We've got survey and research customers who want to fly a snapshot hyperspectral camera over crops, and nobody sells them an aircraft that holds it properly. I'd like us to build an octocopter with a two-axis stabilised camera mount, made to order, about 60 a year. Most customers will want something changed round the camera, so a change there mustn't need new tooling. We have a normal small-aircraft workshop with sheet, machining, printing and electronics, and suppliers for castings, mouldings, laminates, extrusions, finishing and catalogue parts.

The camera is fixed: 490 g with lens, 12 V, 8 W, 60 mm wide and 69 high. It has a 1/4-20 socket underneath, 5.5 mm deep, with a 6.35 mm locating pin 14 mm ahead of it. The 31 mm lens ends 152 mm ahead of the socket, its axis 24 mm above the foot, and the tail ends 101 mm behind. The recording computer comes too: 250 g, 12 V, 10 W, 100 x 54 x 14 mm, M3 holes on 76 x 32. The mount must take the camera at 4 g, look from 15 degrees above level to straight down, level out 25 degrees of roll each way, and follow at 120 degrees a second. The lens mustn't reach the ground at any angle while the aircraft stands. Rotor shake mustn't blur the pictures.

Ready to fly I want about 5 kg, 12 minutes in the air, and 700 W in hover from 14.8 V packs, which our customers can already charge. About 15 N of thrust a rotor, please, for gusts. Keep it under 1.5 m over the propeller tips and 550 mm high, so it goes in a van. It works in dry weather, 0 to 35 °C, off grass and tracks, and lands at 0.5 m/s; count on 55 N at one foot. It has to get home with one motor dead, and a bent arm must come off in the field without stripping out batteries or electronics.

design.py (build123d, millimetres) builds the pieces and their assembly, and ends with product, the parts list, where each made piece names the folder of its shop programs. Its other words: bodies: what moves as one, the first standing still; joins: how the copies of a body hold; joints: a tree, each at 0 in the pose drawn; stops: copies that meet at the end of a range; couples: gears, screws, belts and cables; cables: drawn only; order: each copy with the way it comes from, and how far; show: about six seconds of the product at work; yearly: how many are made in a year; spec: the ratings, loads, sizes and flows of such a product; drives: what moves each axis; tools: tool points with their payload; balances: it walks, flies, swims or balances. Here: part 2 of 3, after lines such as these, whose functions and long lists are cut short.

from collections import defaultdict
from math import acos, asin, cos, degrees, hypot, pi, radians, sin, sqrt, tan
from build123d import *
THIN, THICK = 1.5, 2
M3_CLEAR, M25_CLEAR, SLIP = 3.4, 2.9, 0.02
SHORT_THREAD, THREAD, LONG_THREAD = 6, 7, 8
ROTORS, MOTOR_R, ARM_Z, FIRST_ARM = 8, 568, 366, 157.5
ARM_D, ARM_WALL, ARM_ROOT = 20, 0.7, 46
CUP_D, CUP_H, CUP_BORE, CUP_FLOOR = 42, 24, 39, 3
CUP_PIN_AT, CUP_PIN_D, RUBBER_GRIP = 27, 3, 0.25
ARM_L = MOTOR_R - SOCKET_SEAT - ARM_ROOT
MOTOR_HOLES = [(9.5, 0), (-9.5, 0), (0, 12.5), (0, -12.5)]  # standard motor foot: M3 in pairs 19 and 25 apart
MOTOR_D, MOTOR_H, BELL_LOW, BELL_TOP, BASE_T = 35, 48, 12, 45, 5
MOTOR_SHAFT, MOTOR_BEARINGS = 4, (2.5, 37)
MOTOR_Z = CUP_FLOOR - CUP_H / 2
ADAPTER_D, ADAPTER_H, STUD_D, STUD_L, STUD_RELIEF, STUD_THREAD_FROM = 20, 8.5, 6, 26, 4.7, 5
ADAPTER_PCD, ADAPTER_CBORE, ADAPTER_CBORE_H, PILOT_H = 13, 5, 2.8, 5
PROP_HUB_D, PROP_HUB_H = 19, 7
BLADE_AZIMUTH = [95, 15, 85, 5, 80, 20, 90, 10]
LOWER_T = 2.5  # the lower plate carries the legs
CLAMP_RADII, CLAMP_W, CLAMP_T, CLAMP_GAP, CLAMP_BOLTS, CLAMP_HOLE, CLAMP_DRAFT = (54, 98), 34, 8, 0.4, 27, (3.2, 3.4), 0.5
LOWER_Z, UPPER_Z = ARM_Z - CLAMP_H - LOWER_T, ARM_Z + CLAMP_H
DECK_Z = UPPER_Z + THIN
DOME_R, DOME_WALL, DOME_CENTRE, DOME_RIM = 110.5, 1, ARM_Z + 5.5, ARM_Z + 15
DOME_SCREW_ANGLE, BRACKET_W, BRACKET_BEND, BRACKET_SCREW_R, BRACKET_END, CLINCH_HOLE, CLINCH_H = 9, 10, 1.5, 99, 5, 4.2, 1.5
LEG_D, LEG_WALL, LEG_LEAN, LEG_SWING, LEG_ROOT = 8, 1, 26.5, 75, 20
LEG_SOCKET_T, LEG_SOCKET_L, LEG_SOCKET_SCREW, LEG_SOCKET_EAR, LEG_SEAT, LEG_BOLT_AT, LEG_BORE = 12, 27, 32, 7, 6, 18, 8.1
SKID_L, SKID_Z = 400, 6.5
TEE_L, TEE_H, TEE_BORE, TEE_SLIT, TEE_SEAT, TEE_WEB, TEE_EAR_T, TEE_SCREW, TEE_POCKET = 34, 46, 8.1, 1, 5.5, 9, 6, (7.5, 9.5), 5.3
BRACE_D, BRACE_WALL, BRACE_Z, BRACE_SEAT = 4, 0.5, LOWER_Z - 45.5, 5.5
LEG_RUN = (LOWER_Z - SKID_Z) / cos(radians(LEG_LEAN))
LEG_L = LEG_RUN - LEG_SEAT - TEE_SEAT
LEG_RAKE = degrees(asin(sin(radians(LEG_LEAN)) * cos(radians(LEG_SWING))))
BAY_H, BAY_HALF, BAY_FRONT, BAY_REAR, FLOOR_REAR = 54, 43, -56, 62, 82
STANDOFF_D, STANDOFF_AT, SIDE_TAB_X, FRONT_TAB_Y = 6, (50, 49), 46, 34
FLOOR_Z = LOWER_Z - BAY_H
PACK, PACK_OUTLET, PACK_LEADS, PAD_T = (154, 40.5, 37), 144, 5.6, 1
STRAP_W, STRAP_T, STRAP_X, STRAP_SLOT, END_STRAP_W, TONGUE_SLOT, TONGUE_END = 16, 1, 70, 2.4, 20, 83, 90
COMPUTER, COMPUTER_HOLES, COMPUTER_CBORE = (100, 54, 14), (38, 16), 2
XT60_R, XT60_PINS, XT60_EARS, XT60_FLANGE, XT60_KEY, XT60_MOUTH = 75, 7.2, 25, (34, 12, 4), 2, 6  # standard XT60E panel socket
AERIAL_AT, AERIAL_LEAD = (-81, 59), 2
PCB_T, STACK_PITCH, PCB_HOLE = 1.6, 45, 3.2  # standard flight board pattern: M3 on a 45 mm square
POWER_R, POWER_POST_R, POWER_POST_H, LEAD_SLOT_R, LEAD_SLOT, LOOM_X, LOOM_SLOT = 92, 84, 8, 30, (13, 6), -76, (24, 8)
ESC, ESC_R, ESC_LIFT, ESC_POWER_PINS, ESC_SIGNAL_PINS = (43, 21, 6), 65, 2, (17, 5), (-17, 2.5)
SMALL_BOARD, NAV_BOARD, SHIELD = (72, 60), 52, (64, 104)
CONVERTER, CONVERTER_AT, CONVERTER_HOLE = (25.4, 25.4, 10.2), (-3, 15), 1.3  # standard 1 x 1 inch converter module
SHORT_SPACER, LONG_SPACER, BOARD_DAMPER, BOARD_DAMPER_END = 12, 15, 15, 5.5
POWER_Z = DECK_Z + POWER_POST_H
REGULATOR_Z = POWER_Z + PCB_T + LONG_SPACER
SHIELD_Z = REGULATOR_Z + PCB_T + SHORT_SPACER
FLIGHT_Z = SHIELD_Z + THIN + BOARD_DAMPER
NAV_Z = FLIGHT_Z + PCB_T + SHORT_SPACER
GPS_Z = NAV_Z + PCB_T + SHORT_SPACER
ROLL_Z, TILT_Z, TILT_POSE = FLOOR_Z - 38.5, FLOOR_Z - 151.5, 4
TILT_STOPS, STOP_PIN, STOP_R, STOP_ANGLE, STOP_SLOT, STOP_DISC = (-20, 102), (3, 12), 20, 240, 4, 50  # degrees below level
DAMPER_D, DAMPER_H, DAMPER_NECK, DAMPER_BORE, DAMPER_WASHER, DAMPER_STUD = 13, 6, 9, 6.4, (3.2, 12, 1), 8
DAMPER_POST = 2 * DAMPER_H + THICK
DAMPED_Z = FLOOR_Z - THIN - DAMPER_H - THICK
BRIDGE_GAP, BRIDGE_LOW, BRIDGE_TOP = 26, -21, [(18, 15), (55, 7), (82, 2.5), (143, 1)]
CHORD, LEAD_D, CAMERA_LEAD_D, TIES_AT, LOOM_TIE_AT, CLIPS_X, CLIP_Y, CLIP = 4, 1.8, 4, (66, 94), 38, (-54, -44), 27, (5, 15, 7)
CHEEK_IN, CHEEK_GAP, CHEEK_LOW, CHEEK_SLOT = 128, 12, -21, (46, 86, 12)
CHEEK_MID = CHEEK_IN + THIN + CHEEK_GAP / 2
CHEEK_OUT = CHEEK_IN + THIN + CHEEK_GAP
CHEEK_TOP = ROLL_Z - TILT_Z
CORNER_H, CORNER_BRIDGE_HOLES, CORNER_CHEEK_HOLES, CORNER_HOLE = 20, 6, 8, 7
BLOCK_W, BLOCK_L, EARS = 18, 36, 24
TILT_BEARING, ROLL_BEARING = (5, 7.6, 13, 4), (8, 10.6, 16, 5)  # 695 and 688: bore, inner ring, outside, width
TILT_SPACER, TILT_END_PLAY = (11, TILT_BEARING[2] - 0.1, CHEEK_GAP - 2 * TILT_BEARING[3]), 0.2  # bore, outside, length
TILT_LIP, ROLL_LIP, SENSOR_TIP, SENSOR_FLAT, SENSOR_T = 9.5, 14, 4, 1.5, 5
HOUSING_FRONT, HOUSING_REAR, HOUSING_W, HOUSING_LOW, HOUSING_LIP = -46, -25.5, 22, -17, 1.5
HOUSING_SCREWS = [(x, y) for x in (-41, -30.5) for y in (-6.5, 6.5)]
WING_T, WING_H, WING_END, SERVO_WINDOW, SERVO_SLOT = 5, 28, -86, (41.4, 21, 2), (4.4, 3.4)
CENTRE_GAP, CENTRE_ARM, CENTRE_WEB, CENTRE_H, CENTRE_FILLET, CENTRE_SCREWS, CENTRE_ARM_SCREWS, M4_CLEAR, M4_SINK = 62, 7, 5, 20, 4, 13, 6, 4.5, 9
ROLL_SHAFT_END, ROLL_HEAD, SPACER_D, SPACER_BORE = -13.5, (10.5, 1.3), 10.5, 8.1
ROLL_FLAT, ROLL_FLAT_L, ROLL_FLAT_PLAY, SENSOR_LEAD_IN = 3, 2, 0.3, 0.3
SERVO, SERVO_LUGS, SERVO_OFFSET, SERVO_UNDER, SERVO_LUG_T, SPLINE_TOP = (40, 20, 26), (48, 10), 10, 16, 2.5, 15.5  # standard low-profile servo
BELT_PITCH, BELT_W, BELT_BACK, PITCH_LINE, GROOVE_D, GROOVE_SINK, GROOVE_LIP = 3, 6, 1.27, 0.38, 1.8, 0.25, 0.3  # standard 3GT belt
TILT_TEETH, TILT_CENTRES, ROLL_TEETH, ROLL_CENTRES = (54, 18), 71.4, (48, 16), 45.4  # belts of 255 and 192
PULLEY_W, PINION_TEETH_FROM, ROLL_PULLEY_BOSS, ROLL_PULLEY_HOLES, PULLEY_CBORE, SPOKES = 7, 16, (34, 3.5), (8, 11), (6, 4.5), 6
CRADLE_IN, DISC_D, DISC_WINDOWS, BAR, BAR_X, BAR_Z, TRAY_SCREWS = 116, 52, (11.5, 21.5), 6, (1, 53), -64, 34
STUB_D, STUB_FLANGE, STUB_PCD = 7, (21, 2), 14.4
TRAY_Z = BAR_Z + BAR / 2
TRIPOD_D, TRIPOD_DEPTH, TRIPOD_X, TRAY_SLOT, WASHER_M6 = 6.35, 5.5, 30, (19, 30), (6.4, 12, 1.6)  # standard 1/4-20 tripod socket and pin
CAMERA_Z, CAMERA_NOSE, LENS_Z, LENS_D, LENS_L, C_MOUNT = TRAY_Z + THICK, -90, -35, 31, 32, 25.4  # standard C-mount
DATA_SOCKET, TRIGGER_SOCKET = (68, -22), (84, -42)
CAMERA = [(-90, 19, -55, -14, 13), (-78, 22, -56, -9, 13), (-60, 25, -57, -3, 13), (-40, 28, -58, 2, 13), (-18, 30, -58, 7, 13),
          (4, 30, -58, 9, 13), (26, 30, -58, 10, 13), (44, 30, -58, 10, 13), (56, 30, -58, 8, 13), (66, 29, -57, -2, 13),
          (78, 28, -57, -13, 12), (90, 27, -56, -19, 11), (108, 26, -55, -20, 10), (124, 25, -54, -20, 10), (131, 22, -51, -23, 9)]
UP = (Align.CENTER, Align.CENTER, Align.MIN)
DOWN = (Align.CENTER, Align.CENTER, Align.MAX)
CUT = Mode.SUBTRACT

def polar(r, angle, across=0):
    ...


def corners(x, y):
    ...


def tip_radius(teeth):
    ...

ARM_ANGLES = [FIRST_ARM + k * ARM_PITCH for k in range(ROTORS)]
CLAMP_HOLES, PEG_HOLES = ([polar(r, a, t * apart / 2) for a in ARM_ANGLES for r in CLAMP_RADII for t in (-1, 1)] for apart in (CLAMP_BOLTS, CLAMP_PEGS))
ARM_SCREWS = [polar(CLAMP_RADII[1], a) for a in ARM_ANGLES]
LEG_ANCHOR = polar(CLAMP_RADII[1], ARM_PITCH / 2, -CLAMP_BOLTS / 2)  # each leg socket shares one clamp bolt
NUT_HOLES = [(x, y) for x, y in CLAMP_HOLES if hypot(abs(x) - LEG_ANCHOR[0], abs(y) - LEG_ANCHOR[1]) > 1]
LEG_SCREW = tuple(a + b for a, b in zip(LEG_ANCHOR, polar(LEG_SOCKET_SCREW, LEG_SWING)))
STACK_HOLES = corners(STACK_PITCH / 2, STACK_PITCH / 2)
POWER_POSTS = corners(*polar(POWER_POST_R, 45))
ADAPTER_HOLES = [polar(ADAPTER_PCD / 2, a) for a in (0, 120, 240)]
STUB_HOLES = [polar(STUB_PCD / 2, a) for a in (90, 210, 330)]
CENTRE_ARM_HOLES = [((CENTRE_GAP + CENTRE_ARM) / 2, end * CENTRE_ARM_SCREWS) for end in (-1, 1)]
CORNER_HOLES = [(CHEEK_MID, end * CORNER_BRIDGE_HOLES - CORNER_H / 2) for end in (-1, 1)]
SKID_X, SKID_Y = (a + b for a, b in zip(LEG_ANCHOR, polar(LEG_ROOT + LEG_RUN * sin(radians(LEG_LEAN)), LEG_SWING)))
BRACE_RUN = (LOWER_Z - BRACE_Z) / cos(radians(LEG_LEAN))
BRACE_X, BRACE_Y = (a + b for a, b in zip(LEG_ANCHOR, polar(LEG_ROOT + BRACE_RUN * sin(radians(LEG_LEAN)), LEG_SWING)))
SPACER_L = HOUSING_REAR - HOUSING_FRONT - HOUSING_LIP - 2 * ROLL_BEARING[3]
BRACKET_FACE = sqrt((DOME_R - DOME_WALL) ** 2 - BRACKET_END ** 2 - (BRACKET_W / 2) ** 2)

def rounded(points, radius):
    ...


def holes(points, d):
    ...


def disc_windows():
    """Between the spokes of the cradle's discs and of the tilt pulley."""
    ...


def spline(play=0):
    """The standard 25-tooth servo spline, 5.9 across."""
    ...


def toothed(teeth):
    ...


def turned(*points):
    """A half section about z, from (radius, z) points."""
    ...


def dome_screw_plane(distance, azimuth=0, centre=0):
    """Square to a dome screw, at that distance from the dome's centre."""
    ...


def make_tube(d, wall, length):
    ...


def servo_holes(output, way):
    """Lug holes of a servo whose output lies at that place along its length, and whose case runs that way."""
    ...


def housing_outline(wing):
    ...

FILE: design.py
def make_roll_housing():
    """About the roll axis, x. One bore takes both bearings; the roll servo slides on the wing, to tension its belt."""
    front = Plane.YZ.offset(HOUSING_FRONT)
    with BuildPart() as housing:
        with BuildSketch(front):
            add(housing_outline(False))
        extrude(amount=HOUSING_REAR - HOUSING_FRONT)
        with BuildSketch(front):
            add(housing_outline(True))
            with Locations((-ROLL_CENTRES - SERVO_OFFSET, 0)):
                RectangleRounded(*SERVO_WINDOW, mode=CUT)
            with Locations(*servo_holes(-ROLL_CENTRES, -1)):
                SlotOverall(*SERVO_SLOT, mode=CUT)
        extrude(amount=WING_T)
        with Locations(front):
            Cylinder(ROLL_BEARING[2] / 2, HOUSING_REAR - HOUSING_FRONT - HOUSING_LIP, align=UP, mode=CUT)
            Cone(ROLL_BEARING[2] / 2 + 0.3, ROLL_BEARING[2] / 2, 0.3, align=UP, mode=CUT)
            Cylinder(ROLL_LIP / 2, 30, align=UP, mode=CUT)
            with Locations((0, -EARS / 2), (0, EARS / 2)):
                Cylinder(3 / 2, LONG_THREAD, align=UP, mode=CUT)
        with Locations(*[(x, y, DAMPED_Z - ROLL_Z) for x, y in HOUSING_SCREWS]):
            Cylinder(3 / 2, THREAD, align=DOWN, mode=CUT)
    return housing.part


def make_bearing_retainer():
    with BuildPart() as retainer:
        with BuildSketch():
            SlotOverall(EARS + 10, HOUSING_W - 2, rotation=90)
            Circle(ROLL_LIP / 2, mode=CUT)
            add(holes([(0, -EARS / 2), (0, EARS / 2)], M3_CLEAR), mode=CUT)
        extrude(amount=THIN)
    return retainer.part


def make_roll_shaft():
    """Its head bears on z = 0; the flatted tip turns the angle sensor, and the flat at the other end clocks it to the bridge"""
    r, end, top = ROLL_BEARING[0] / 2, HOUSING_FRONT - ROLL_SHAFT_END, THIN + SENSOR_T
    with BuildPart() as shaft:
        revolve(turned((0, end), (r - 0.5, end), (r, end + 0.5), (r, 0), (ROLL_HEAD[0] / 2, 0), (ROLL_HEAD[0] / 2, ROLL_HEAD[1]), (SENSOR_TIP / 2, ROLL_HEAD[1]),
                       (SENSOR_TIP / 2, top - 0.3), (SENSOR_TIP / 2 - 0.3, top), (0, top)), Axis.Z)
        with Locations((SENSOR_FLAT, 0, THIN + 0.5)):
            Box(2, 6, 8, align=(Align.MIN, Align.CENTER, Align.MIN), mode=CUT)
        chamfer(shaft.edges().filter_by(Axis.Y).sort_by(Axis.Z)[-1], SENSOR_LEAD_IN)
        with Locations((0, -ROLL_FLAT, end)):
            Box(2 * r, r, ROLL_FLAT_L, align=(Align.CENTER, Align.MAX, Align.MIN), mode=CUT)
        with Locations((0, 0, end)):
            Cylinder(4 / 2, LONG_THREAD, align=UP, mode=CUT)
    return shaft.part


def make_bearing_spacer():
    """Between the inner rings of the roll bearings"""
    return make_tube(SPACER_D, (SPACER_D - SPACER_BORE) / 2, SPACER_L)


ROLL_PULLEY_H = -BRIDGE_GAP / 2 - THIN - HOUSING_REAR + HOUSING_LIP


def make_roll_pulley():
    """Lies on the bridge at z = 0 and seats the roll shaft; its nose bears on the rear bearing's inner ring"""
    face = ROLL_PULLEY_BOSS[1] + PULLEY_W
    with BuildPart() as pulley:
        Cylinder(ROLL_PULLEY_BOSS[0] / 2, ROLL_PULLEY_BOSS[1], align=UP)
        with BuildSketch(Plane.XY.offset(ROLL_PULLEY_BOSS[1])):
            add(toothed(ROLL_TEETH[0]))
        extrude(amount=PULLEY_W)
        Cylinder(SPACER_D / 2, ROLL_PULLEY_H, align=UP)
        Cylinder((ROLL_BEARING[0] + SLIP) / 2, ROLL_PULLEY_H, align=UP, mode=CUT)
        with Locations((-CENTRE_SCREWS, 0, face), (CENTRE_SCREWS, 0, face)):
            CounterBoreHole(M3_CLEAR / 2, PULLEY_CBORE[0] / 2, PULLEY_CBORE[1], face)
        with Locations((0, -ROLL_PULLEY_HOLES[1]), (0, ROLL_PULLEY_HOLES[1])):
            Cylinder(ROLL_PULLEY_HOLES[0] / 2, face, align=UP, mode=CUT)
    return pulley.part


def centre_outline():
    """x across the aircraft, y aft from the front bridge plate."""
    with BuildSketch(mode=Mode.PRIVATE) as sketch:
        Rectangle(CENTRE_GAP + 2 * CENTRE_ARM, BRIDGE_GAP, align=(Align.CENTER, Align.MIN))
        with Locations((0, CENTRE_WEB)):
            Rectangle(CENTRE_GAP, BRIDGE_GAP, align=(Align.CENTER, Align.MIN), mode=CUT)
        fillet(sketch.vertices().group_by(Axis.Y)[1], CENTRE_FILLET)
    return sketch.sketch


def make_centre_block():
    """A yoke between the bridge plates, from z = 0; the camera's tail swings in between its arms"""
    with BuildPart() as block:
        with BuildSketch(Plane.XZ):
            add(centre_outline())
        extrude(amount=CENTRE_H / 2, both=True)
        with Locations((0, 0, CENTRE_WEB)):
            CounterSinkHole(M4_CLEAR / 2, M4_SINK / 2, CENTRE_WEB, 90)
        extrude(holes([(-CENTRE_SCREWS, 0), (CENTRE_SCREWS, 0)], 3), amount=CENTRE_WEB, mode=CUT)
        with Locations(*[(side * x, y, BRIDGE_GAP) for side in (-1, 1) for x, y in CENTRE_ARM_HOLES]):
            Cylinder(3 / 2, LONG_THREAD, align=DOWN, mode=CUT)
    return block.part


def bridge_top(x):
    return next(ya + (yb - ya) * (x - xa) / (xb - xa) for (xa, ya), (xb, yb) in zip(BRIDGE_TOP, BRIDGE_TOP[1:]) if x <= xb)


def lattice(side, first=0):
    """A row of triangular windows in one side of the bridge."""
    low, pitch, top = BRIDGE_LOW + CHORD, 14, lambda x: bridge_top(x) - 4.5
    with BuildSketch(mode=Mode.PRIVATE) as sketch:
        for k in range(first, 6):
            x = 38 + k * pitch
            a, b = x - pitch + 3, x + pitch - 3
            points = [(a, low), (b, low), (x, top(x))] if k % 2 == 0 else [(a, top(a)), (x, low), (b, top(b))]
            add(rounded([(side * u, v) for u, v in points], 2.5))
    return sketch.sketch


def make_bridge_plate():
    """The front one: x across the aircraft, y up from the roll axis. The flat of its D-hole lies below, so it clocks the roll shaft alike either way round."""
    half = BRIDGE_TOP + [(BRIDGE_TOP[-1][0], BRIDGE_LOW)]
    with BuildPart() as plate:
        with BuildSketch():
            add(rounded(half + [(-x, y) for x, y in half[::-1]], 4))
            for side in (-1, 1):
                add(lattice(side), mode=CUT)
                add(holes([(side * x, y) for x, y in CORNER_HOLES + [(CENTRE_SCREWS, 0)]], M3_CLEAR), mode=CUT)
            Circle(ROLL_BEARING[0] / 2 + ROLL_FLAT_PLAY, mode=CUT)
            with Locations((0, -ROLL_FLAT - ROLL_FLAT_PLAY)):
                Rectangle(ROLL_BEARING[0], ROLL_BEARING[0] / 2, align=(Align.CENTER, Align.MAX))
        extrude(amount=THIN)
    return plate.part


def make_rear_bridge_plate():
    """One on each side, from the yoke outward, which leaves the middle open for the camera's tail"""
    inner = CENTRE_GAP / 2
    with BuildPart() as plate:
        with BuildSketch():
            add(rounded([(inner, BRIDGE_LOW), (inner, bridge_top(inner)), *BRIDGE_TOP[1:], (BRIDGE_TOP[-1][0], BRIDGE_LOW)], 4))
            add(lattice(1, first=1), mode=CUT)
            add(holes(CORNER_HOLES + CENTRE_ARM_HOLES, M3_CLEAR), mode=CUT)
        extrude(amount=THIN)
    return plate.part


def make_corner_block():
    """Joins the bridge plates, at its x ends, to a pair of cheek plates, at its z faces."""
    with BuildPart() as block:
        with BuildSketch():
            RectangleRounded(BRIDGE_GAP, CORNER_H, 1)
            Circle(CORNER_HOLE / 2, mode=CUT)
            add(holes([(-CORNER_CHEEK_HOLES, 0), (CORNER_CHEEK_HOLES, 0)], 3), mode=CUT)
        extrude(amount=CHEEK_GAP / 2, both=True)
        with Locations(*[(side * (BRIDGE_GAP - SHORT_THREAD) / 2, end * CORNER_BRIDGE_HOLES) for side in (-1, 1) for end in (-1, 1)]):
            Cylinder(3 / 2, SHORT_THREAD, rotation=(0, 90, 0), mode=CUT)
    return block.part


def cheek_outline(stop=False):
    """x along the aircraft, y up from the tilt axis."""
    with BuildSketch(mode=Mode.PRIVATE) as sketch:
        with Locations((0, (CHEEK_TOP + CHEEK_LOW) / 2)):
            Rectangle(BRIDGE_GAP - 0.2, CHEEK_TOP - CHEEK_LOW)
        fillet(sketch.vertices().group_by(Axis.Y)[0], 12)
        fillet(sketch.vertices().group_by(Axis.Y)[-1], 2)
        if stop:
            Circle(STOP_DISC / 2)
            fillet([v for v in sketch.vertices() if 1 < v.Y < STOP_DISC / 2], 3)
            play = degrees((STOP_SLOT - STOP_PIN[0]) / 2 / STOP_R)
            SlotArc(CenterArc((0, 0), STOP_R, STOP_ANGLE - TILT_STOPS[1] + play, TILT_STOPS[1] - TILT_STOPS[0] - 2 * play), STOP_SLOT, mode=CUT)
        Circle(TILT_LIP / 2, mode=CUT)
        add(holes([(0, -EARS / 2), (0, EARS / 2)] + [(side * CORNER_CHEEK_HOLES, CHEEK_TOP - CORNER_H / 2) for side in (-1, 1)], M3_CLEAR), mode=CUT)
    return sketch.sketch


def make_cheek_plate(stop=False):
    low, high, width = CHEEK_SLOT
    with BuildPart() as plate:
        with BuildSketch():
            add(cheek_outline(stop))
            with Locations((0, (low + high) / 2)):
                SlotOverall(high - low, width, rotation=90, mode=CUT)
            add(holes([(0, 25), (0, 36)], 7), mode=CUT)
        extrude(amount=THIN)
    return plate.part


def make_stop_cheek_plate():
    """Behind the tilt pulley, whose pin meets the ends of the curved slot before camera or lens meets anything"""
    return make_cheek_plate(stop=True)


def make_servo_cheek_plate():
    """The slots let the servo slide, to tension its belt."""
    with BuildPart() as plate:
        with BuildSketch():
            add(cheek_outline())
            with Locations((0, TILT_CENTRES - SERVO_OFFSET)):
                RectangleRounded(SERVO[1] + 0.4, SERVO[0] + 1.4, 1.5, mode=CUT)
            with Locations(*[(x, y) for y, x in servo_holes(TILT_CENTRES, -1)]):
                SlotOverall(4, 3.2, rotation=90, mode=CUT)
            add(holes([(0, 25)], 7), mode=CUT)
        extrude(amount=THIN)
    return plate.part


def make_bearing_block():
    """Between the cheek plates, which keep a pair of bearings in its one bore: the cradle and the belt's pull overhang them."""
    with BuildPart() as block:
        with BuildSketch():
            SlotOverall(BLOCK_L, BLOCK_W, rotation=90)
            Circle(TILT_BEARING[2] / 2, mode=CUT)
            add(holes([(0, -EARS / 2), (0, EARS / 2)], 3), mode=CUT)
        extrude(amount=CHEEK_GAP)
        with Locations((0, 0, CHEEK_GAP)):
            Cone(TILT_BEARING[2] / 2, TILT_BEARING[2] / 2 + 0.3, 0.3, align=DOWN, mode=CUT)
    return block.part


def make_tilt_bearing_spacer():
    """Between the outer rings of a pair of tilt bearings"""
    return make_ring(*TILT_SPACER)


STUB_SHOULDER = CHEEK_IN + THIN - CRADLE_IN
STUB_END = STUB_SHOULDER + CHEEK_GAP + TILT_END_PLAY
STUB_TIP = CHEEK_OUT + THIN + SENSOR_T - CRADLE_IN


def stub_profile(sensor):
    """Flange, shoulder and journal of a tilt shaft, as (radius, z) from the flange's bearing face."""
    r = TILT_BEARING[0] / 2
    points = [(STUB_FLANGE[0] / 2, -STUB_FLANGE[1]), (STUB_FLANGE[0] / 2, 0), (STUB_D / 2, 0), (STUB_D / 2, STUB_SHOULDER), (r, STUB_SHOULDER), (r, STUB_END - 0.3), (r - 0.3, STUB_END)]
    return points + [(SENSOR_TIP / 2, STUB_END), (SENSOR_TIP / 2, STUB_TIP - 0.3), (SENSOR_TIP / 2 - 0.3, STUB_TIP)] * sensor


def make_tilt_shaft(sensor=False):
    """The port one is tapped for a retaining screw, whose washer seats on its end; the starboard one turns the angle sensor."""
    points = stub_profile(sensor)
    with BuildPart() as shaft:
        revolve(turned((0, points[0][1]), *points, (0, points[-1][1])), Axis.Z)
        extrude(holes(STUB_HOLES, M3_CLEAR), amount=-STUB_FLANGE[1], mode=CUT)
        if sensor:
            with Locations((SENSOR_FLAT, 0, STUB_TIP - SENSOR_T - 0.5)):
                Box(2, 6, 8, align=(Align.MIN, Align.CENTER, Align.MIN), mode=CUT)
        else:
            with Locations((0, 0, STUB_END)):
                Cylinder(3 / 2, THREAD, align=DOWN, mode=CUT)
    return shaft.part


def make_sensor_shaft():
    return make_tilt_shaft(sensor=True)


TILT_PULLEY_BOSS, TILT_PULLEY_BOSS_D = CHEEK_OUT - PINION_TEETH_FROM - PULLEY_W - CRADLE_IN - THICK, 47


def make_tilt_pulley():
    """Its boss lies on the cradle's side at z = 0. One window stays solid, for the stop pin."""
    pin = polar(STOP_R, STOP_ANGLE)
    with BuildPart() as pulley:
        Cylinder(TILT_PULLEY_BOSS_D / 2, TILT_PULLEY_BOSS, align=UP)
        with BuildSketch(Plane.XY.offset(TILT_PULLEY_BOSS)):
            add(toothed(TILT_TEETH[0]))
        extrude(amount=PULLEY_W)
        with BuildSketch():
            add(disc_windows().faces().sort_by_distance((*pin, 0))[1:])
            Circle((STUB_D + SLIP) / 2)
            add(holes(STUB_HOLES, 3))
            add(holes([pin], STOP_PIN[0] - SLIP))
        extrude(amount=PULLEY_W + TILT_PULLEY_BOSS, mode=CUT)
    return pulley.part


def make_stop_pin():
    d, length = STOP_PIN
    with BuildPart() as pin:
        Cylinder(d / 2, length, align=UP)
        chamfer(pin.edges().filter_by(GeomType.CIRCLE), 0.3)
    return pin.part


def make_cradle_side():
    """A spoked disc on the tilt axis, with an open triangle down to the crossbars."""
    front, rear, low = BAR_X[0] - 4.5, BAR_X[1] + 7, BAR_Z - 4.5
    with BuildPart() as side:
        with BuildSketch():
            add(rounded([(front, 0), (front, low), (rear, low), (rear, BAR_Z + 3), (0, 2)], 1.5))
            add(rounded([(front + 5.5, -9), (front + 5.5, BAR_Z + 4), (rear - 8, BAR_Z + 4)], 2), mode=CUT)
            Circle(DISC_D / 2)
            add(disc_windows(), mode=CUT)
            Circle(STUB_D / 2 + 0.1, mode=CUT)
            add(holes(STUB_HOLES + [(x, BAR_Z) for x in BAR_X], M3_CLEAR), mode=CUT)
        extrude(amount=THICK)
    return side.part


def make_crossbar():
    with BuildPart() as bar:
        Box(BAR, 2 * CRADLE_IN, BAR)
        with Locations((0, -TRAY_SCREWS), (0, TRAY_SCREWS)):
            Cylinder(3 / 2, BAR, mode=CUT)
        with Locations((0, LONG_THREAD / 2 - CRADLE_IN), (0, CRADLE_IN - LONG_THREAD / 2)):
            Cylinder(3 / 2, LONG_THREAD, rotation=(90, 0, 0), mode=CUT)
    return bar.part


def make_camera_tray():
    """The camera slides forward along the slot until it balances; the slot's rear end keeps its tail clear of the hanger."""
    half = [(-22, 14), (BAR_X[0] - 6, TRAY_SCREWS + 5), (BAR_X[1] + 6, TRAY_SCREWS + 5)]
    with BuildPart() as tray:
        with BuildSketch():
            add(rounded(half + [(x, -y) for x, y in half[::-1]], 4))
            add(holes([(x, side * TRAY_SCREWS) for x in BAR_X for side in (-1, 1)], M3_CLEAR), mode=CUT)
            with Locations((TRAY_SLOT[0], 0)):
                SlotOverall(TRAY_SLOT[1], TRIPOD_D + 0.25, mode=CUT)
            with Locations((sum(BAR_X) / 2, -23), (sum(BAR_X) / 2, 23)):
                RectangleRounded(38, 20, 5, mode=CUT)
        extrude(amount=THICK)
    return tray.part


def make_camera():
    """About the tilt axis, looking along -x."""
    with BuildPart() as camera:
        for x, half, low, high, radius in CAMERA:
            with BuildSketch(Plane.YZ.offset(x)):
                with Locations((0, (low + high) / 2)):
                    RectangleRounded(2 * half, high - low, radius)
        loft()
        with Locations((20, 0, CAMERA_Z)):
            Box(76, 24, 4, align=UP)
        with Locations((TRIPOD_X, 0, CAMERA_Z)):
            Cylinder(TRIPOD_D / 2, TRIPOD_DEPTH, align=UP, mode=CUT)
            with Locations((-14, 0)):
                Cylinder(TRIPOD_D / 2, THICK - 0.2, align=DOWN)
        with Locations(Plane.YZ.offset(CAMERA_NOSE) * Pos(0, LENS_Z)):
            Cylinder(C_MOUNT / 2, 6, align=UP, mode=CUT)
        with Locations(Plane.XZ * Pos(36, -25, 26)):  # the button
            Cylinder(2.5, 5, align=UP)
        with Locations(Plane.XZ * Pos(*DATA_SOCKET, 24), Plane.XZ * Pos(*TRIGGER_SOCKET, 22)):
            Cylinder(4, 8, align=UP)
    return camera.part


def make_lens():
    """Flange on z = 0, with focus and iris rings."""
    r = LENS_D / 2
    with BuildPart() as lens:
        revolve(turned((0, -4), (C_MOUNT / 2, -4), (C_MOUNT / 2, 0), (r - 1, 0), (r - 1, 2), (r, 2), (r, 9), (r - 0.8, 9), (r - 0.8, 11), (r, 11), (r, 21), (r - 0.8, 21),
                       (r - 0.8, 23), (r, 23), (r, LENS_L - 0.5), (r - 0.5, LENS_L), (r - 2, LENS_L), (9, LENS_L - 4), (5, LENS_L - 2.8), (0, LENS_L - 2.4)), Axis.Z)
    return lens.part


def make_servo_case():
    """Its lugs bear on z = 0, the output stands on the z axis, and the case runs toward +x."""
    with BuildPart() as case:
        with Locations((SERVO_OFFSET, 0, -SERVO_UNDER)):
            Box(*SERVO, align=UP)
        fillet(case.edges().filter_by(Axis.Z), 2)
        with BuildSketch():
            with Locations((SERVO_OFFSET, 0)):
                RectangleRounded(SERVO_LUGS[0] + 6, SERVO[1] - 2, 2)
            add(holes(servo_holes(0, 1), 4), mode=CUT)
        extrude(amount=SERVO_LUG_T)
        Cylinder(6.5, 11.5, align=UP)
        with Locations((0, 0, 6)):
            Cylinder(3.05, 6, align=UP, mode=CUT)
    return case.part


def make_servo_output():
    with BuildPart() as output:
        revolve(turned((0, 6), (3, 6), (3, 11.8), (0, 11.8)), Axis.Z)
        with BuildSketch(Plane.XY.offset(11.8)):
            add(spline())
        extrude(amount=SPLINE_TOP - 11.8)
        with Locations((0, 0, SPLINE_TOP)):
            Cylinder(3 / 2, 6.5, align=DOWN, mode=CUT)
    return output.part


def make_pinion(teeth):
    """Flanged pulley for the servo's spline, in the servo's coordinates."""
    low, high, flange = PINION_TEETH_FROM, PINION_TEETH_FROM + PULLEY_W, tip_radius(teeth) + 1.8
    with BuildPart() as pinion:
        with BuildSketch(Plane.XY.offset(low)):
            add(toothed(teeth))
        extrude(amount=PULLEY_W)
        revolve(turned((0, 12), (5, 12), (5, low - 1), (flange, low - 1), (flange, low), (0, low)), Axis.Z)
        revolve(turned((0, high), (flange, high), (flange, high + 1), (0, high + 1)), Axis.Z)
        extrude(spline(SLIP), amount=SPLINE_TOP, mode=CUT)
        Cylinder(1.6, high + 1, align=UP, mode=CUT)
        with Locations((0, 0, 20)):
            Cylinder(3, 5, align=UP, mode=CUT)
    return pinion.part


def make_belt(teeth, centres):
    """Round the large pulley, on z, and the small one toward +x; its teeth are drawn on the free runs only"""
    big, small = (tip_radius(n) for n in teeth)
    lean = degrees(acos((big - small) / centres))
    with BuildPart() as belt:
        with BuildSketch():
            for grow, mode in ((BELT_BACK, Mode.ADD), (0, CUT)):
                a, b = polar(big + grow, lean), Vector(centres, 0) + Vector(*polar(small + grow, lean))
                with BuildLine():
                    Line(a, b)
                    ThreePointArc(b, (centres + small + grow, 0), (b.X, -b.Y))
                    Line((b.X, -b.Y), (a[0], -a[1]))
                    ThreePointArc((a[0], -a[1]), (-big - grow, 0), a)
                make_face(mode=mode)
            run = sqrt(centres ** 2 - (big - small) ** 2)
            with Locations(*[(x, side * y) for side in (-1, 1) for s in range(9, int(run) - 5, BELT_PITCH) for x, y in [polar(big - GROOVE_SINK, lean, -s)]]):
                Circle(GROOVE_D / 2 - 0.05)
        extrude(amount=BELT_W / 2, both=True)
    return belt.part


def make_sensor_case():
    """Hollow-shaft potentiometer with two ears"""
    with BuildPart() as case:
        with BuildSketch():
            SlotOverall(EARS + 8, 8, rotation=90)
            add(holes([(0, -EARS / 2), (0, EARS / 2)], 3.2), mode=CUT)
        extrude(amount=THIN)
        Cylinder(8.5, SENSOR_T, align=UP)
        with Locations((-9, 0)):
            Box(5, 8, 4, align=UP)
        Cylinder(3.55, SENSOR_T, align=UP, mode=CUT)
        with Locations((0, 0, 2)):
            Cylinder(6.5, 2, align=UP, mode=CUT)
    return case.part


def make_sensor_rotor():
    with BuildPart() as rotor:
        with BuildSketch(Plane.XY.offset(1)):
            Circle(3.5)
            with BuildSketch(mode=Mode.PRIVATE) as bore:
                Circle(SENSOR_TIP / 2 + 0.02)
                with Locations((SENSOR_FLAT + 0.02, 0)):
                    Rectangle(2, 6, align=(Align.MIN, Align.CENTER), mode=CUT)
            add(bore.sketch, mode=CUT)
        extrude(amount=SENSOR_T - 1)
        revolve(turned((3, 2.05), (6.3, 2.05), (6.3, 3.95), (3, 3.95)), Axis.Z)
    return rotor.part


def make_cable_clip():
    """Holds the leads under the damped plate, before their loops to the bridge"""
    with BuildPart() as clip:
        with BuildSketch(Plane.YZ):
            with Locations((0, CLIP[2] / 2)):
                RectangleRounded(CLIP[1], CLIP[2], 1)
                RectangleRounded(CLIP[1] - 2, CLIP[2] - 2, 0.5, mode=CUT)
        extrude(amount=CLIP[0] / 2, both=True)
    return clip.part


def make_cable_tie(width, hanging):
    """Round the bridge's lower chord, whose edge is z = 0, and the leads that hang under it"""
    half = [(THIN / 2, CHORD), (THIN / 2, CHORD / 2), (width / 2, 0), (width / 2, -hanging)]
    with BuildSketch(mode=Mode.PRIVATE) as eye:
        Polygon(*half[::-1], *[(-x, z) for x, z in half], align=None)
    with BuildPart() as tie:
        with BuildSketch(Plane.XZ):
            add(eye.sketch)
            offset(amount=0.6)
            add(eye.sketch, mode=CUT)
        extrude(amount=2.5 / 2, both=True)
        with Locations((THIN / 2 + 2, 0, CHORD - 0.5)):
            Box(3, 4, 3)
    return tie.part


def make_video_aerial():
    """Its lug lies on z = 0, and the whip hangs toward -y."""
    with BuildPart() as aerial:
        with BuildSketch():
            with Locations((0, -3)):
                SlotOverall(14, 8, rotation=90)
            Circle(1.6, mode=CUT)
        extrude(amount=THIN)
        with Locations(Plane.XZ * Pos(0, 3.2, 5)):
            Cylinder(3, 14, align=UP)
            Cylinder(2.3, 80, align=UP)
    return aerial.part


# ---------------------------------------------------------------- standard parts
HEADS = {"ISO4762": {2.5: (4.5, 2.5), 3: (5.5, 3), 6.35: (11, 3)}, "ISO7380": {2.5: (4.7, 1.4), 3: (5.7, 1.65)}, "ISO10642": {3: (6.72, 1.86), 4: (8.96, 2.48)}}


def make_screw(standard, d, length):
    head, high = HEADS[standard][d]
    r, h, tip = d / 2, head / 2, 0.12 * d
    profile = {"ISO4762": [(r, 0), (h, 0), (h, 0.9 * high), (h - 0.1 * high, high), (0, high)],
               "ISO7380": [(r, 0), (h, 0), (h, 0.15 * high), (0.9 * h, 0.45 * high), (0.7 * h, 0.78 * high), (0.45 * h, high), (0, high)],
               "ISO10642": [(r, -high), (h, 0), (0, 0)]}[standard]
    with BuildPart() as screw:
        revolve(turned((0, -length), (r - tip, -length), (r, tip - length), *profile), Axis.Z)
        with BuildSketch(Plane.XY.offset(profile[-1][1])):
            RegularPolygon(d * (0.4 if standard == "ISO4762" else 0.33), 6, major_radius=False)
        extrude(amount=-0.6 * high, mode=CUT)
    return screw.part


def make_locknut(d):
    flats, body, high = {2.5: (5, 2, 2.75), 3: (5.5, 2.4, 4), 6: (10, 5.2, 7)}[d]
    with BuildPart() as nut:
        with BuildSketch():
            RegularPolygon(flats / 2, 6, major_radius=False)
        extrude(amount=body)
        with Locations((0, 0, body)):
            Cone(0.47 * flats, 0.4 * flats, high - body, align=UP)
        Cylinder(d / 2, high, align=UP, mode=CUT)
    return nut.part


def make_ring(bore, outside, width):
    return make_tube(outside, (outside - bore) / 2, width)


def make_clinch_nut():
    with BuildPart() as nut:
        revolve(turned((1.5, -0.9), (CLINCH_HOLE / 2, -0.9), (CLINCH_HOLE / 2, 0), (3.15, 0), (3.15, CLINCH_H), (1.5, CLINCH_H)), Axis.Z)
    return nut.part


# ---------------------------------------------------------------- where each copy stands, and how it gets there
X, Y, Z = Vector(1, 0, 0), Vector(0, 1, 0), Vector(0, 0, 1)
FLIP = Rot(180, 0, 0)
places, spot, bodies, joins = defaultdict(list), {}, defaultdict(list), []


def on(origin, z=Z, x=None):
    return Location(Plane(origin=origin, x_dir=x, z_dir=z))


def put(piece, *where, body="frame"):
    """Places copies of a piece, and gives their names."""
    names = [f"{piece}-{len(places[piece]) + k + 1}" for k in range(len(where))]
    places[piece] += where
    spot.update(zip(names, where))
    bodies[body] += names
    return names


def xyz(vector):
    return [round(v, 4) for v in vector]

def way(place, local):
    return (place * Pos(local)).position - place.position


def step(names, direction, travel=60):
    return [{"put": list(names), "from": xyz(direction), "travel": travel}]


def axial(names, local=Z, travel=40):
    """Steps that bring each copy in along one of its own axes."""
    ways = defaultdict(list)
    for name in names:
        ways[tuple(xyz(way(spot[name], local)))].append(name)
    return [s for direction, some in ways.items() for s in step(some, direction, travel)]


def group(name, steps, direction, travel=60):
    return [{"group": name, "steps": steps}] + step(["@" + name], direction, travel)


def first(names):
    return [{"put": list(names)}]


def join(some, others, how):
    joins.extend([a, b, how] for a in some for b in others)


# Lower hub plate, with the leg sockets and the computer under it
LOWER_TOP = LOWER_Z + LOWER_T
lower_plate = put("Lower hub plate", Pos(0, 0, LOWER_Z))
leg_planes = [Pos(x, y, LOWER_Z) * Rot(0, 0, a) for (x, y), a in zip(corners(*LEG_ANCHOR), (LEG_SWING, 180 - LEG_SWING, 180 + LEG_SWING, -LEG_SWING))]
leg_sockets = put("Leg socket", *leg_planes)
computer = put("Computer", Pos(0, 0, LOWER_Z))
hub_nuts = put("Clinch nut", *[Pos(x, y, LOWER_TOP) for x, y in corners(*COMPUTER_HOLES)], *[Pos(x, y, LOWER_Z) * FLIP for x, y in NUT_HOLES])
join(hub_nuts, lower_plate, "press")
order = first(lower_plate) + axial(hub_nuts, Z, 10) + step(leg_sockets + computer, -Z)
order += axial(put("Screw M3x8", *[Pos(x, y, LOWER_TOP) for x, y in corners(*LEG_SCREW)]))
order += axial(put("Screw M3x16", *[Pos(x, y, LOWER_Z - COMPUTER[2] + COMPUTER_CBORE) * FLIP for x, y in corners(*COMPUTER_HOLES)]))
order += step(put("Receiver aerial", Pos(*AERIAL_AT, LOWER_Z)), -Z) + axial(put("Locknut M3", Pos(*AERIAL_AT, LOWER_TOP)))
standoffs = put("Bay standoff", *[Pos(x, y, FLOOR_Z) for x, y in corners(*STANDOFF_AT)])
order += step(standoffs, -Z) + axial(put("Screw M3x8", *[Pos(x, y, LOWER_TOP) for x, y in corners(*STANDOFF_AT)]))

# Arms, each built aside with its motor. Between the hub plates, bolts draw two saddles and two caps on to each, and a screw pins it
arm_planes = [Pos(0, 0, ARM_Z) * Rot(0, 0, a) for a in ARM_ANGLES]
last_steps, rotor_joints, rotor_drives = [], [], []
for n, at in enumerate(arm_planes, 1):
    rotor, tip = f"rotor {n}", at * Pos(MOTOR_R, 0)
    foot = tip * Pos(0, 0, MOTOR_Z)
    spun = foot * Rot(0, 0, BLADE_AZIMUTH[n - 1] - ARM_ANGLES[n - 1])
    arm = put("Front arm" if n <= 2 else "Arm", at * Pos(ARM_ROOT, 0))
    grommets = put("Grommet", at * on((ARM_ROOT, 0, 0), X), at * on((ARM_ROOT + ARM_L, 0, 0), -X))
    cup = put("Motor cup", tip)
    base, stator, winding = (put(piece, foot) for piece in ("Motor base", "Motor stator", "Motor winding"))
    bearings = put("Motor bearing", *[foot * Pos(0, 0, z) for z in MOTOR_BEARINGS])
    bell, cap, shaft = (put(piece, spun, body=rotor) for piece in ("Motor bell", "Motor cap", "Motor shaft"))
    hub = spun * Pos(0, 0, MOTOR_H)
    pin = put("Cup pin", tip * Pos(-CUP_PIN_AT, 0))
    steps = first(arm) + axial(grommets, -Z, 10) + axial(cup, X) + axial(pin)
    steps += step(base + stator + winding + bearings + bell + cap + shaft, Z)
    steps += axial(put("Motor screw", *[tip * Pos(x, y, -CUP_H / 2) * FLIP for x, y in MOTOR_HOLES]))
    steps += axial(put("Prop adapter", hub, body=rotor))
    steps += axial(put("Adapter screw", *[hub * Pos(x, y, ADAPTER_H - ADAPTER_CBORE_H) for x, y in ADAPTER_HOLES], body=rotor))
    if n in (5, 6):
        lamp = put("Tail lamp", tip * Pos(0, 0, -CUP_H / 2) * Rot(0, 0, -45))
        steps += step(lamp, -Z)
        join(lamp, cup, "glue")  # by its own adhesive tape
    saddles, caps = put("Root clamp", *[at * Pos(r, 0) * FLIP for r in CLAMP_RADII]), put("Root clamp", *[at * Pos(r, 0) for r in CLAMP_RADII])
    order += step(saddles, Z, 20) + group(f"arm {n}", steps, Z) + step(caps, Z, 20)
    join(grommets, arm, "press")
    join(arm, cup, "glue")  # epoxy; the pin clocks the cup and backs up the bond
    join(pin, cup, "press")
    seat = hub * Pos(0, 0, ADAPTER_H)
    last_steps += axial(put("Clockwise propeller" if n % 2 else "Anticlockwise propeller", seat, body=rotor))
    last_steps += axial(put("Prop washer", seat * Pos(0, 0, PROP_HUB_H), body=rotor)) + axial(put("Prop nut", seat * Pos(0, 0, PROP_HUB_H + WASHER_M6[2]), body=rotor))
    rotor_joints.append({"name": rotor, "type": "hinge", "on": "frame", "moves": rotor, "at": xyz((foot * Pos(0, 0, BELL_LOW)).position), "axis": [0, 0, -1 if n % 2 else 1]})
    rotor_drives.append({"joint": rotor, "by": stator + bell, "rated": 0.26, "peak": 0.39, "speed": 5150 * 6})

post_points = STACK_HOLES + POWER_POSTS
quarters = [Pos(0, 0, DECK_Z) * Rot(0, 0, a) for a in range(0, 360, 90)]
deck, deck_nuts = put("Upper hub plate", Pos(0, 0, UPPER_Z)), put("Clinch nut", *[Pos(x, y, DECK_Z) for x, y in ARM_SCREWS])
join(deck_nuts, deck, "press")
steps = first(deck) + axial(deck_nuts, Z, 10) + step(put("Deck grommet", *[Rot(0, 0, a) * Pos(LEAD_SLOT_R, 0, UPPER_Z) for a in ARM_ANGLES]), Z, 10)
steps += step(put("Aerial grommet", Pos(*AERIAL_AT, UPPER_Z)), Z, 10) + step(put("Board post", *[Pos(x, y, DECK_Z) for x, y in post_points]), Z)
steps += axial(put("Screw M3x5", *[Pos(x, y, UPPER_Z) * FLIP for x, y in STACK_HOLES + POWER_POSTS]))
for k, at in enumerate(quarters):
    bracket = put("Dome bracket", at)
    nut = put("Clinch nut", at * Location(dome_screw_plane(BRACKET_FACE - THIN, 0, DOME_CENTRE - DECK_Z)) * FLIP)
    join(nut, bracket, "press")
    steps += group(f"bracket {k + 1}", first(bracket) + axial(nut, Z, 10), Z)
steps += axial(put("Screw M3x8", *[at * Pos(BRACKET_SCREW_R, 0, THIN) for at in quarters]))
steps += axial(put("Locknut M3", *[at * Pos(BRACKET_SCREW_R, 0, -THIN) * FLIP for at in quarters]))
order += group("deck", steps, Z)
# All clamp bolts are driven from above, to 0.3 N m: 500 N each. An arm slides out once they are eased and its own screw is out, with bay and boards in place
order += axial(put("Clamp bolt", *[Pos(x, y, DECK_Z) for x, y in CLAMP_HOLES]), Z, 50)
order += axial(put("Arm screw", *[Pos(x, y, DECK_Z + CLINCH_H) for x, y in ARM_SCREWS]))

# Bay
order += step(put("Bay side", *[on((0, y, FLOOR_Z), -Y, X) for y in (-BAY_HALF, BAY_HALF + THIN)]), -Z)
pack_z = FLOOR_Z + PAD_T + PACK[2] / 2
wall, bumper = put("Bay front", on((BAY_FRONT - THIN, 0, FLOOR_Z), X, Y)), put("Bumper pad", on((BAY_FRONT, 0, pack_z), X, Y))
join(bumper, wall, "glue")
order += group("front wall", first(wall) + step(bumper, X), -Z)
floor, pad = put("Bay floor", Pos(0, 0, FLOOR_Z - THIN)), put("Grip pad", Pos((FLOOR_REAR + BAY_FRONT) / 2, 0, FLOOR_Z))
strap = put("Battery strap", Pos(STRAP_X, 0, FLOOR_Z))
join(pad, floor, "glue")
join(strap, floor, "tie")  # the straps close by hook and loop, and are drawn closed
order += group("floor", first(floor) + step(pad, Z) + [{"put": strap, "in_place": "threaded"}], -Z)
posts = [Pos(x, y, FLOOR_Z - THIN) * FLIP for x, y in corners(*STANDOFF_AT)]
order += axial(put("Damper post", *posts))

# The stack of boards. Controllers and battery sockets are soldered to the distribution board on the bench, and go in and come out with it
xt60 = [Pos(0, side * XT60_R, LOWER_TOP) for side in (-1, 1)]
battery_sockets = put("Battery socket", *xt60)
order += step(battery_sockets, Z)
power_board = put("Distribution board", Pos(0, 0, POWER_Z))
controllers = put("Speed controller", *[Rot(0, 0, a) * Pos(ESC_R, 0, POWER_Z + PCB_T) for a in ARM_ANGLES])
join(controllers, power_board, "solder")
order += group("power", first(power_board) + step(controllers, Z, 20), Z)
order += axial(put("Screw M3x5", *[Pos(x, y, POWER_Z + PCB_T) for x, y in POWER_POSTS]))
order += axial(put("Screw M3x8", *[at * Pos(0, end * XT60_EARS / 2, -LOWER_T) * FLIP for at in xt60 for end in (-1, 1)]))
RECEIVER, TELEMETRY, RADIO_Y, TRANSMITTER = (44, 22, 11), (42, 22, 9), 39, (22, 24, 9)
for piece, z, spacer, height in (("Regulator board", REGULATOR_Z, "Foot spacer", LONG_SPACER), ("Shield plate", SHIELD_Z, "Short spacer", SHORT_SPACER), ("Flight board", FLIGHT_Z, "Board damper", BOARD_DAMPER),
                                 ("Navigation board", NAV_Z, "Short spacer", SHORT_SPACER), ("Positioning board", GPS_Z, "Short spacer", SHORT_SPACER)):
    board = put(piece, Pos(0, 0, z))
    order += step(put(spacer, *[Pos(x, y, z - height) for x, y in STACK_HOLES]), Z, 20)
    if piece == "Regulator board":
        converter = put("Payload converter", Pos(*CONVERTER_AT, z + PCB_T))
        join(converter, board, "solder")
        order += group("regulators", first(board) + step(converter, Z, 10), Z, 20)
    else:
        order += step(board, Z, 20)
    if piece == "Shield plate":
        radios = put("Receiver", Pos(0, RADIO_Y, z + THIN)) + put("Telemetry radio", Pos(0, -RADIO_Y, z + THIN))
        join(radios, board, "glue")  # by foam tape
        order += step(radios, Z)
order += axial(put("Screw M3x6", *[Pos(x, y, GPS_Z + PCB_T) for x, y in STACK_HOLES]))

# Landing gear: the front leg of a side goes in first, the rear one through its clip
for side, pair in ((1, (1, 0)), (-1, (2, 3))):
    tees = []
    brace = put("Brace", on((BRACE_SEAT - BRACE_X, side * BRACE_Y, BRACE_Z), X))
    skid = put("Skid", on((-SKID_L / 2, side * SKID_Y, SKID_Z), X))
    for k in pair:
        plane = leg_planes[k]
        axis = plane * Pos(LEG_ROOT, 0) * Rot(0, 180 - LEG_LEAN, 0)
        down = way(axis, Z)
        inward = X * (-1 if down.X > 0 else 1)
        along_skid = lambda run: on((axis * Pos(0, 0, run)).position, (0, -down.Y, -down.Z), inward)
        leg, clip, tee = put("Leg", axis * Pos(0, 0, LEG_SEAT)), put("Brace clip", along_skid(BRACE_RUN)), put("Tee", along_skid(LEG_RUN))
        if k == pair[0]:
            order += step(leg, down) + step(clip, down, round(LEG_L)) + step(brace, X, 20)
        else:
            order += step(clip, X, 20) + step(leg, down, 80)
        cross = axis * Pos(0, 0, LEG_BOLT_AT) * Rot(90, 0, 0)
        cross = cross if way(cross, Z).dot(inward) < 0 else cross * FLIP
        order += axial(put("Leg bolt", cross * Pos(0, 0, LEG_SOCKET_T / 2)), Z, 20) + axial(put("Locknut M2.5", cross * FLIP * Pos(0, 0, LEG_SOCKET_T / 2)), Z, 8)
        order += step(tee, down)
        join(clip, leg + brace, "glue")
        join(tee, leg + skid, "clamp")
        tees += tee
    order += step(skid, -X, SKID_L)
    ears = [spot[tee] * Rot(0, LEG_RAKE, 0) * Pos(end * TEE_SCREW[0], 0, TEE_SCREW[1]) * Rot(90, 0, 0) for tee in tees for end in (-1, 1)]
    ears = [ear if way(ear, Z).Z > 0 else ear * FLIP for ear in ears]
    order += axial(put("Tee screw", *[ear * Pos(0, 0, TEE_EAR_T / 2) for ear in ears]), Z, 15)
    order += axial(put("Locknut M2.5", *[ear * FLIP * Pos(0, 0, TEE_EAR_T / 2) * Rot(0, 0, 30) for ear in ears]), Z, 6)
    plugs = put("Skid plug", *[on((end * SKID_L / 2, side * SKID_Y, SKID_Z), X * end) for end in (-1, 1)])
    order += axial(plugs, Z, 12)
    join(plugs, skid, "press")

# Gimbal: the cradle, then a cheek on each shaft and the bridge across them. The hanger goes under the bay, and the bridge on its shaft
ROLLS, TILTS = dict(body="roll frame"), dict(body="cradle")
cradle = Pos(0, 0, TILT_Z) * Rot(0, -TILT_POSE, 0)
belt_plane = Pos(0, 0, PINION_TEETH_FROM + PULLEY_W / 2)  # each belt is hung on its pinion, and slides on to the flangeless pulley with it
bars = put("Crossbar", *[cradle * Pos(x, 0, BAR_Z) for x in BAR_X], **TILTS)
gimbal = first(put("Camera tray", cradle * Pos(0, 0, TRAY_Z), **TILTS)) + axial(bars, -Z)
gimbal += axial(put("Screw M3x8", *[cradle * Pos(x, y, CAMERA_Z) for x in BAR_X for y in (-TRAY_SCREWS, TRAY_SCREWS)], **TILTS))
for side in (-1, 1):
    out = Y * side
    gimbal += step(put("Cradle side", cradle * on((0, side * CRADLE_IN + THICK * (side > 0), 0), -Y, X), **TILTS), out)
    gimbal += axial(put("Screw M3x8", *[cradle * on((x, side * (CRADLE_IN + THICK), BAR_Z), out) for x in BAR_X], **TILTS))
    stub = cradle * on((0, side * CRADLE_IN, 0), out, X * -side)
    gimbal += step(put("Sensor shaft" if side > 0 else "Tilt shaft", stub, **TILTS), -out)
    if side > 0:
        tilt_pulley = put("Tilt pulley", stub * Pos(0, 0, THICK), **TILTS)
        stop_pin = put("Stop pin", stub * Pos(*polar(STOP_R, STOP_ANGLE), THICK), **TILTS)
        join(stop_pin, tilt_pulley, "press")
        gimbal += group("tilt pulley", first(tilt_pulley) + axial(stop_pin, Z, 15), out)
    gimbal += axial(put("Screw M3x10", *[stub * Pos(x, y, -STUB_FLANGE[1]) * FLIP for x, y in STUB_HOLES], **TILTS))
    if side < 0:
        gimbal += axial(put("Locknut M3", *[stub * Pos(x, y, THICK) for x, y in STUB_HOLES], **TILTS))
for side in (-1, 1):
    out = Y * side
    cheek = lambda y: on((0, side * y, TILT_Z), out, X * -side)
    outer_face, inner_face = cheek(CHEEK_OUT + THIN), cheek(CHEEK_IN)
    top_holes = [(x, CHEEK_TOP - CORNER_H / 2) for x in (-CORNER_CHEEK_HOLES, CORNER_CHEEK_HOLES)]
    block = put("Bearing block", cheek(CHEEK_IN + THIN), **ROLLS)
    steps = first(put("Stop cheek plate" if side > 0 else "Cheek plate", inner_face, **ROLLS)) + step(block + put("Corner block", cheek(CHEEK_MID) * Pos(0, CHEEK_TOP - CORNER_H / 2), **ROLLS), out)
    steps += axial(put("Screw M3x6", *[inner_face * Pos(x, y) * FLIP for x, y in top_holes + [(0, -EARS / 2), (0, EARS / 2)]], **ROLLS))
    bearing = lambda y: step(put("Tilt bearing outer ring", cheek(y), **ROLLS) + put("Tilt bearing inner ring", cheek(y), **TILTS), out)
    steps += bearing(CHEEK_IN + THIN) + step(put("Tilt bearing spacer", cheek(CHEEK_IN + THIN + TILT_BEARING[3]), **ROLLS), out) + bearing(CHEEK_OUT - TILT_BEARING[3])
    if side < 0:
        plate, transmitter = put("Cheek plate", cheek(CHEEK_OUT), **ROLLS), put("Video transmitter", cheek(CHEEK_OUT) * Pos(0, 32) * FLIP, **ROLLS)
        join(transmitter, plate, "glue")  # by foam tape
        steps += group("port plate", first(plate) + step(transmitter, -out), out)
        steps += step(put("Video aerial", outer_face * Pos(0, -EARS / 2), **ROLLS), out)
        steps += axial(put("Screw M3x8", outer_face * Pos(0, -EARS / 2, THIN), **ROLLS) + put("Screw M3x6", outer_face * Pos(0, EARS / 2), **ROLLS))
    else:
        tilt_servo = on((0, CHEEK_OUT, TILT_Z + TILT_CENTRES), -Y, -Z)
        lugs = [tilt_servo * Pos(x, y) for x, y in servo_holes(0, 1)]
        servo_steps = first(put("Servo cheek plate", cheek(CHEEK_OUT), **ROLLS))
        servo_steps += step(put("Servo case", tilt_servo, **ROLLS) + put("Servo output", tilt_servo, body="tilt pinion"), -Y)
        servo_steps += axial(put("Screw M3x10", *[lug * Pos(0, 0, -THIN) * FLIP for lug in lugs], **ROLLS)) + axial(put("Locknut M3", *[lug * Pos(0, 0, SERVO_LUG_T) for lug in lugs], **ROLLS))
        steps += group("servo plate", servo_steps, out)
        steps += axial(put("Tilt pinion", tilt_servo, body="tilt pinion")) + axial(put("Screw M3x10", tilt_servo * Pos(0, 0, 20), body="tilt pinion"))
        steps += [{"put": put("Tilt belt", tilt_servo * belt_plane * Pos(TILT_CENTRES, 0) * Rot(0, 0, 180), **ROLLS), "in_place": "threaded"}]
        sensor = put("Angle sensor case", outer_face * Rot(0, 0, 180), **ROLLS) + put("Angle sensor rotor", cradle * on((0, CHEEK_OUT + THIN, 0), Y, -X), **TILTS)
        steps += step(sensor, out) + axial(put("Screw M3x8", *[outer_face * Pos(0, y, THIN) for y in (-EARS / 2, EARS / 2)], **ROLLS))
    steps += axial(put("Screw M3x6", *[outer_face * Pos(x, y) for x, y in top_holes], **ROLLS))
    gimbal += group("port cheek" if side < 0 else "starboard cheek", steps, out)
shaft_end = cradle * on((0, -CRADLE_IN - STUB_END, 0), -Y)
gimbal += axial(put("Washer M3", shaft_end, **TILTS)) + axial(put("Screw M3x6", shaft_end * Pos(0, 0, 0.5), **TILTS))

across = lambda x, facing=1: on((x, 0, ROLL_Z), X * facing, Y * facing)
bridge_front, bridge_rear = across(-BRIDGE_GAP / 2 - THIN, -1), across(BRIDGE_GAP / 2 + THIN)
both_sides = lambda points: [(side * x, y) for side in (-1, 1) for x, y in points]
bridge = put("Bridge plate", across(-BRIDGE_GAP / 2 - THIN), **ROLLS)
gimbal += step(bridge, -X) + axial(put("Screw M3x6", *[bridge_front * Pos(x, y) for x, y in both_sides(CORNER_HOLES)], **ROLLS))
gimbal += step(put("Centre block", across(-BRIDGE_GAP / 2), **ROLLS), X) + step(put("Roll pulley", bridge_front, **ROLLS), -X)
gimbal += axial(put("Pulley screw", *[bridge_front * Pos(x, 0, ROLL_PULLEY_BOSS[1] + PULLEY_W - PULLEY_CBORE[1]) for x in (-CENTRE_SCREWS, CENTRE_SCREWS)], **ROLLS))
gimbal += step(put("Rear bridge plate", across(BRIDGE_GAP / 2), across(BRIDGE_GAP / 2 + THIN, -1), **ROLLS), X)
gimbal += axial(put("Screw M3x6", *[bridge_rear * Pos(x, y) for x, y in both_sides(CORNER_HOLES)], **ROLLS) + put("Screw M3x8", *[bridge_rear * Pos(x, y) for x, y in both_sides(CENTRE_ARM_HOLES)], **ROLLS))
CHORD_X, CHORD_Z = -(BRIDGE_GAP + THIN) / 2, ROLL_Z + BRIDGE_LOW
ties = put("Cable tie", *[Pos(CHORD_X, side * y, CHORD_Z) for side in (-1, 1) for y in TIES_AT], **ROLLS) + put("Loom tie", Pos(CHORD_X, LOOM_TIE_AT, CHORD_Z), **ROLLS)
join(ties, bridge, "tie")
gimbal += [{"put": ties, "in_place": "tied"}]

housing_face = across(HOUSING_FRONT, -1)
roll_servo = on((HOUSING_FRONT + WING_T, -ROLL_CENTRES, ROLL_Z), X, -Y)
steps = first(put("Roll housing", Pos(0, 0, ROLL_Z)))
for x in (HOUSING_REAR - HOUSING_LIP - ROLL_BEARING[3], HOUSING_FRONT):
    steps += step(put("Roll bearing outer ring", across(x)) + put("Roll bearing inner ring", across(x), **ROLLS), -X)
    if x != HOUSING_FRONT:
        steps += step(put("Bearing spacer", across(HOUSING_FRONT + ROLL_BEARING[3]), **ROLLS), -X)
steps += step(put("Roll shaft", housing_face, **ROLLS), -X, 70) + step(put("Bearing retainer", housing_face), -X)
steps += step(put("Angle sensor case", housing_face * Pos(0, 0, THIN) * Rot(0, 0, 180)) + put("Angle sensor rotor", housing_face * Pos(0, 0, THIN), **ROLLS), -X)
steps += axial(put("Screw M3x10", *[housing_face * Pos(0, y, 2 * THIN) for y in (-EARS / 2, EARS / 2)]))
damped_plate, clips = put("Damped plate", Pos(0, 0, DAMPED_Z)), put("Cable clip", *[Pos(x, CLIP_Y, DAMPED_Z) * FLIP for x in CLIPS_X])
join(clips, damped_plate, "glue")  # by their own adhesive tape
steps += step(damped_plate, Z) + axial(put("Screw M3x8", *[Pos(x, y, DAMPED_Z + THICK) for x, y in HOUSING_SCREWS])) + axial(clips, Z, 10)
steps += axial(put("Damper", *[post * Pos(0, 0, DAMPER_H) * FLIP for post in posts]), Z, 10)
order += group("hanger", steps, -Z, 80)
for post in posts:  # the washer is wider than the plate's hole: without any gel the gimbal would still hang on the posts
    from_outside = [xyz(-Z * (DAMPER_H + THICK - 0.5)), xyz(X * (20 if post.position.X > 0 else -20))]
    order += [{"put": put(piece, post * Pos(0, 0, z)), "path": from_outside} for piece, z in (("Damper", DAMPER_H + THICK), ("Damper washer", DAMPER_POST))]
    order += axial(put("Screw M3x6", post * Pos(0, 0, DAMPER_POST + DAMPER_WASHER[2])))
lugs = [roll_servo * Pos(x, y) for x, y in servo_holes(0, 1)]
order += step(put("Servo case", roll_servo) + put("Servo output", roll_servo, body="roll pinion"), X)
order += axial(put("Screw M3x12", *[lug * Pos(0, 0, -WING_T) * FLIP for lug in lugs])) + axial(put("Locknut M3", *[lug * Pos(0, 0, SERVO_LUG_T) for lug in lugs]))
order += axial(put("Roll pinion", roll_servo, body="roll pinion")) + axial(put("Screw M3x10", roll_servo * Pos(0, 0, 20), body="roll pinion"))
order += [{"put": put("Roll belt", roll_servo * belt_plane * Pos(-ROLL_CENTRES, 0)), "in_place": "threaded"}]
order += [{"group": "gimbal", "steps": gimbal}, {"put": ["@gimbal"], "path": [xyz(X * 16), xyz(-Z * 250)]}]
order += axial(put("Roll shaft screw", across(CENTRE_WEB - BRIDGE_GAP / 2), **ROLLS))

# Camera, batteries, dome and propellers
order += [{"put": put("Camera", cradle, **TILTS), "path": [xyz(way(cradle, Z) * 4), xyz(-X * 260)]}]
tripod = cradle * Pos(TRIPOD_X, 0, TRAY_Z) * FLIP
order += axial(put("Tripod washer", tripod, **TILTS), Z, 15) + axial(put("Tripod screw", tripod * Pos(0, 0, WASHER_M6[2]), **TILTS), Z, 15)
order += axial(put("Lens", cradle * on((CAMERA_NOSE, 0, LENS_Z), -X), **TILTS))
packs = put("Battery", Pos(BAY_FRONT + PAD_T, -PACK[1] / 2, pack_z) * FLIP, Pos(BAY_FRONT + PAD_T, PACK[1] / 2, pack_z))
end_strap = put("End strap", Pos(0, 0, FLOOR_Z))
join(packs, strap, "tie")  # pulled tight by hand, on to the rubber pad
join(end_strap, floor + lower_plate, "tie")
plugs = put("Battery plug", *[at * Pos(0, 0, -XT60_MOUTH) for at in xt60])
joins += [[a, b, "press"] for a, b in zip(plugs, battery_sockets)]  # held by their spring contacts, and pulled by hand
order += step(packs[:1], X, 170) + step(packs[1:], X, 170) + [{"put": end_strap, "in_place": "threaded"}] + step(plugs, -Z, 12)
order += step(put("Dome", Pos(0, 0, DOME_CENTRE)), Z, 120)
order += axial(put("Dome screw", *[Location(dome_screw_plane(DOME_R, a, DOME_CENTRE)) for a in range(0, 360, 90)])) + last_steps


def lead(d, colour, *route):
    """A cable along straight runs, bent round each corner. A name among the points is the body of those that follow."""
    body, points = "frame", []
    for item in route:
        if isinstance(item, str):
            body = item
        else:
            points.append((body, Vector(item)))
    ahead = [(b - a).normalized() for (_, a), (_, b) in zip(points, points[1:])]
    through = [(*points[0], ahead[0])]
    for (body, corner), before, after in zip(points[1:], ahead, ahead[1:]):
        reach = max(3.4 * d * tan(radians(before.get_angle(after)) / 2), d)
        through += [(body, corner - before * reach, before), (body, corner + after * reach, after)]
    through.append((*points[-1], ahead[-1]))
    return {"d": d, "finish": f"{colour} plastic", "through": [[body, xyz(point), xyz(direction)] for body, point, direction in through]}


def cores(colours, *route, twist=None):
    """Thin cores side by side, 1.25 apart along y. twist: the angle by which their row has turned about z at each point."""
    rows = [Vector(*polar(1.25, 90 + angle)) for angle in twist or [0] * len(route)]
    return [lead(1, colour, *[Vector(point) + row * (k - (len(colours) - 1) / 2) for point, row in zip(route, rows)]) for k, colour in enumerate(colours)]


def socket_at(sockets, name, z):
    """The mouth of a socket at a small board's edge, and a point in front of it."""
    edge, y = sockets[name]
    return [(edge * (SMALL_BOARD[0] / 2 + out), y, z + PCB_T + 1.5) for out in (0, 14)]


def through_the_clips(y, x=-66):
    """Down in front of the bay, and aft under the damped plate."""
    return (x, y, FLOOR_Z + 8.5), (x, y, LANE_Z), (-28, y, LANE_Z)


def under_the_chord(lane, *stations):
    """Through the ties on the bridge; the loop before them is long enough for the whole roll."""
    return "roll frame", *[(CHORD_X + lane * LEAD_D / 2, y, CHORD_Z - LEAD_D / 2) for y in stations]


def in_cradle(*point):
    return (cradle * Pos(*point)).position
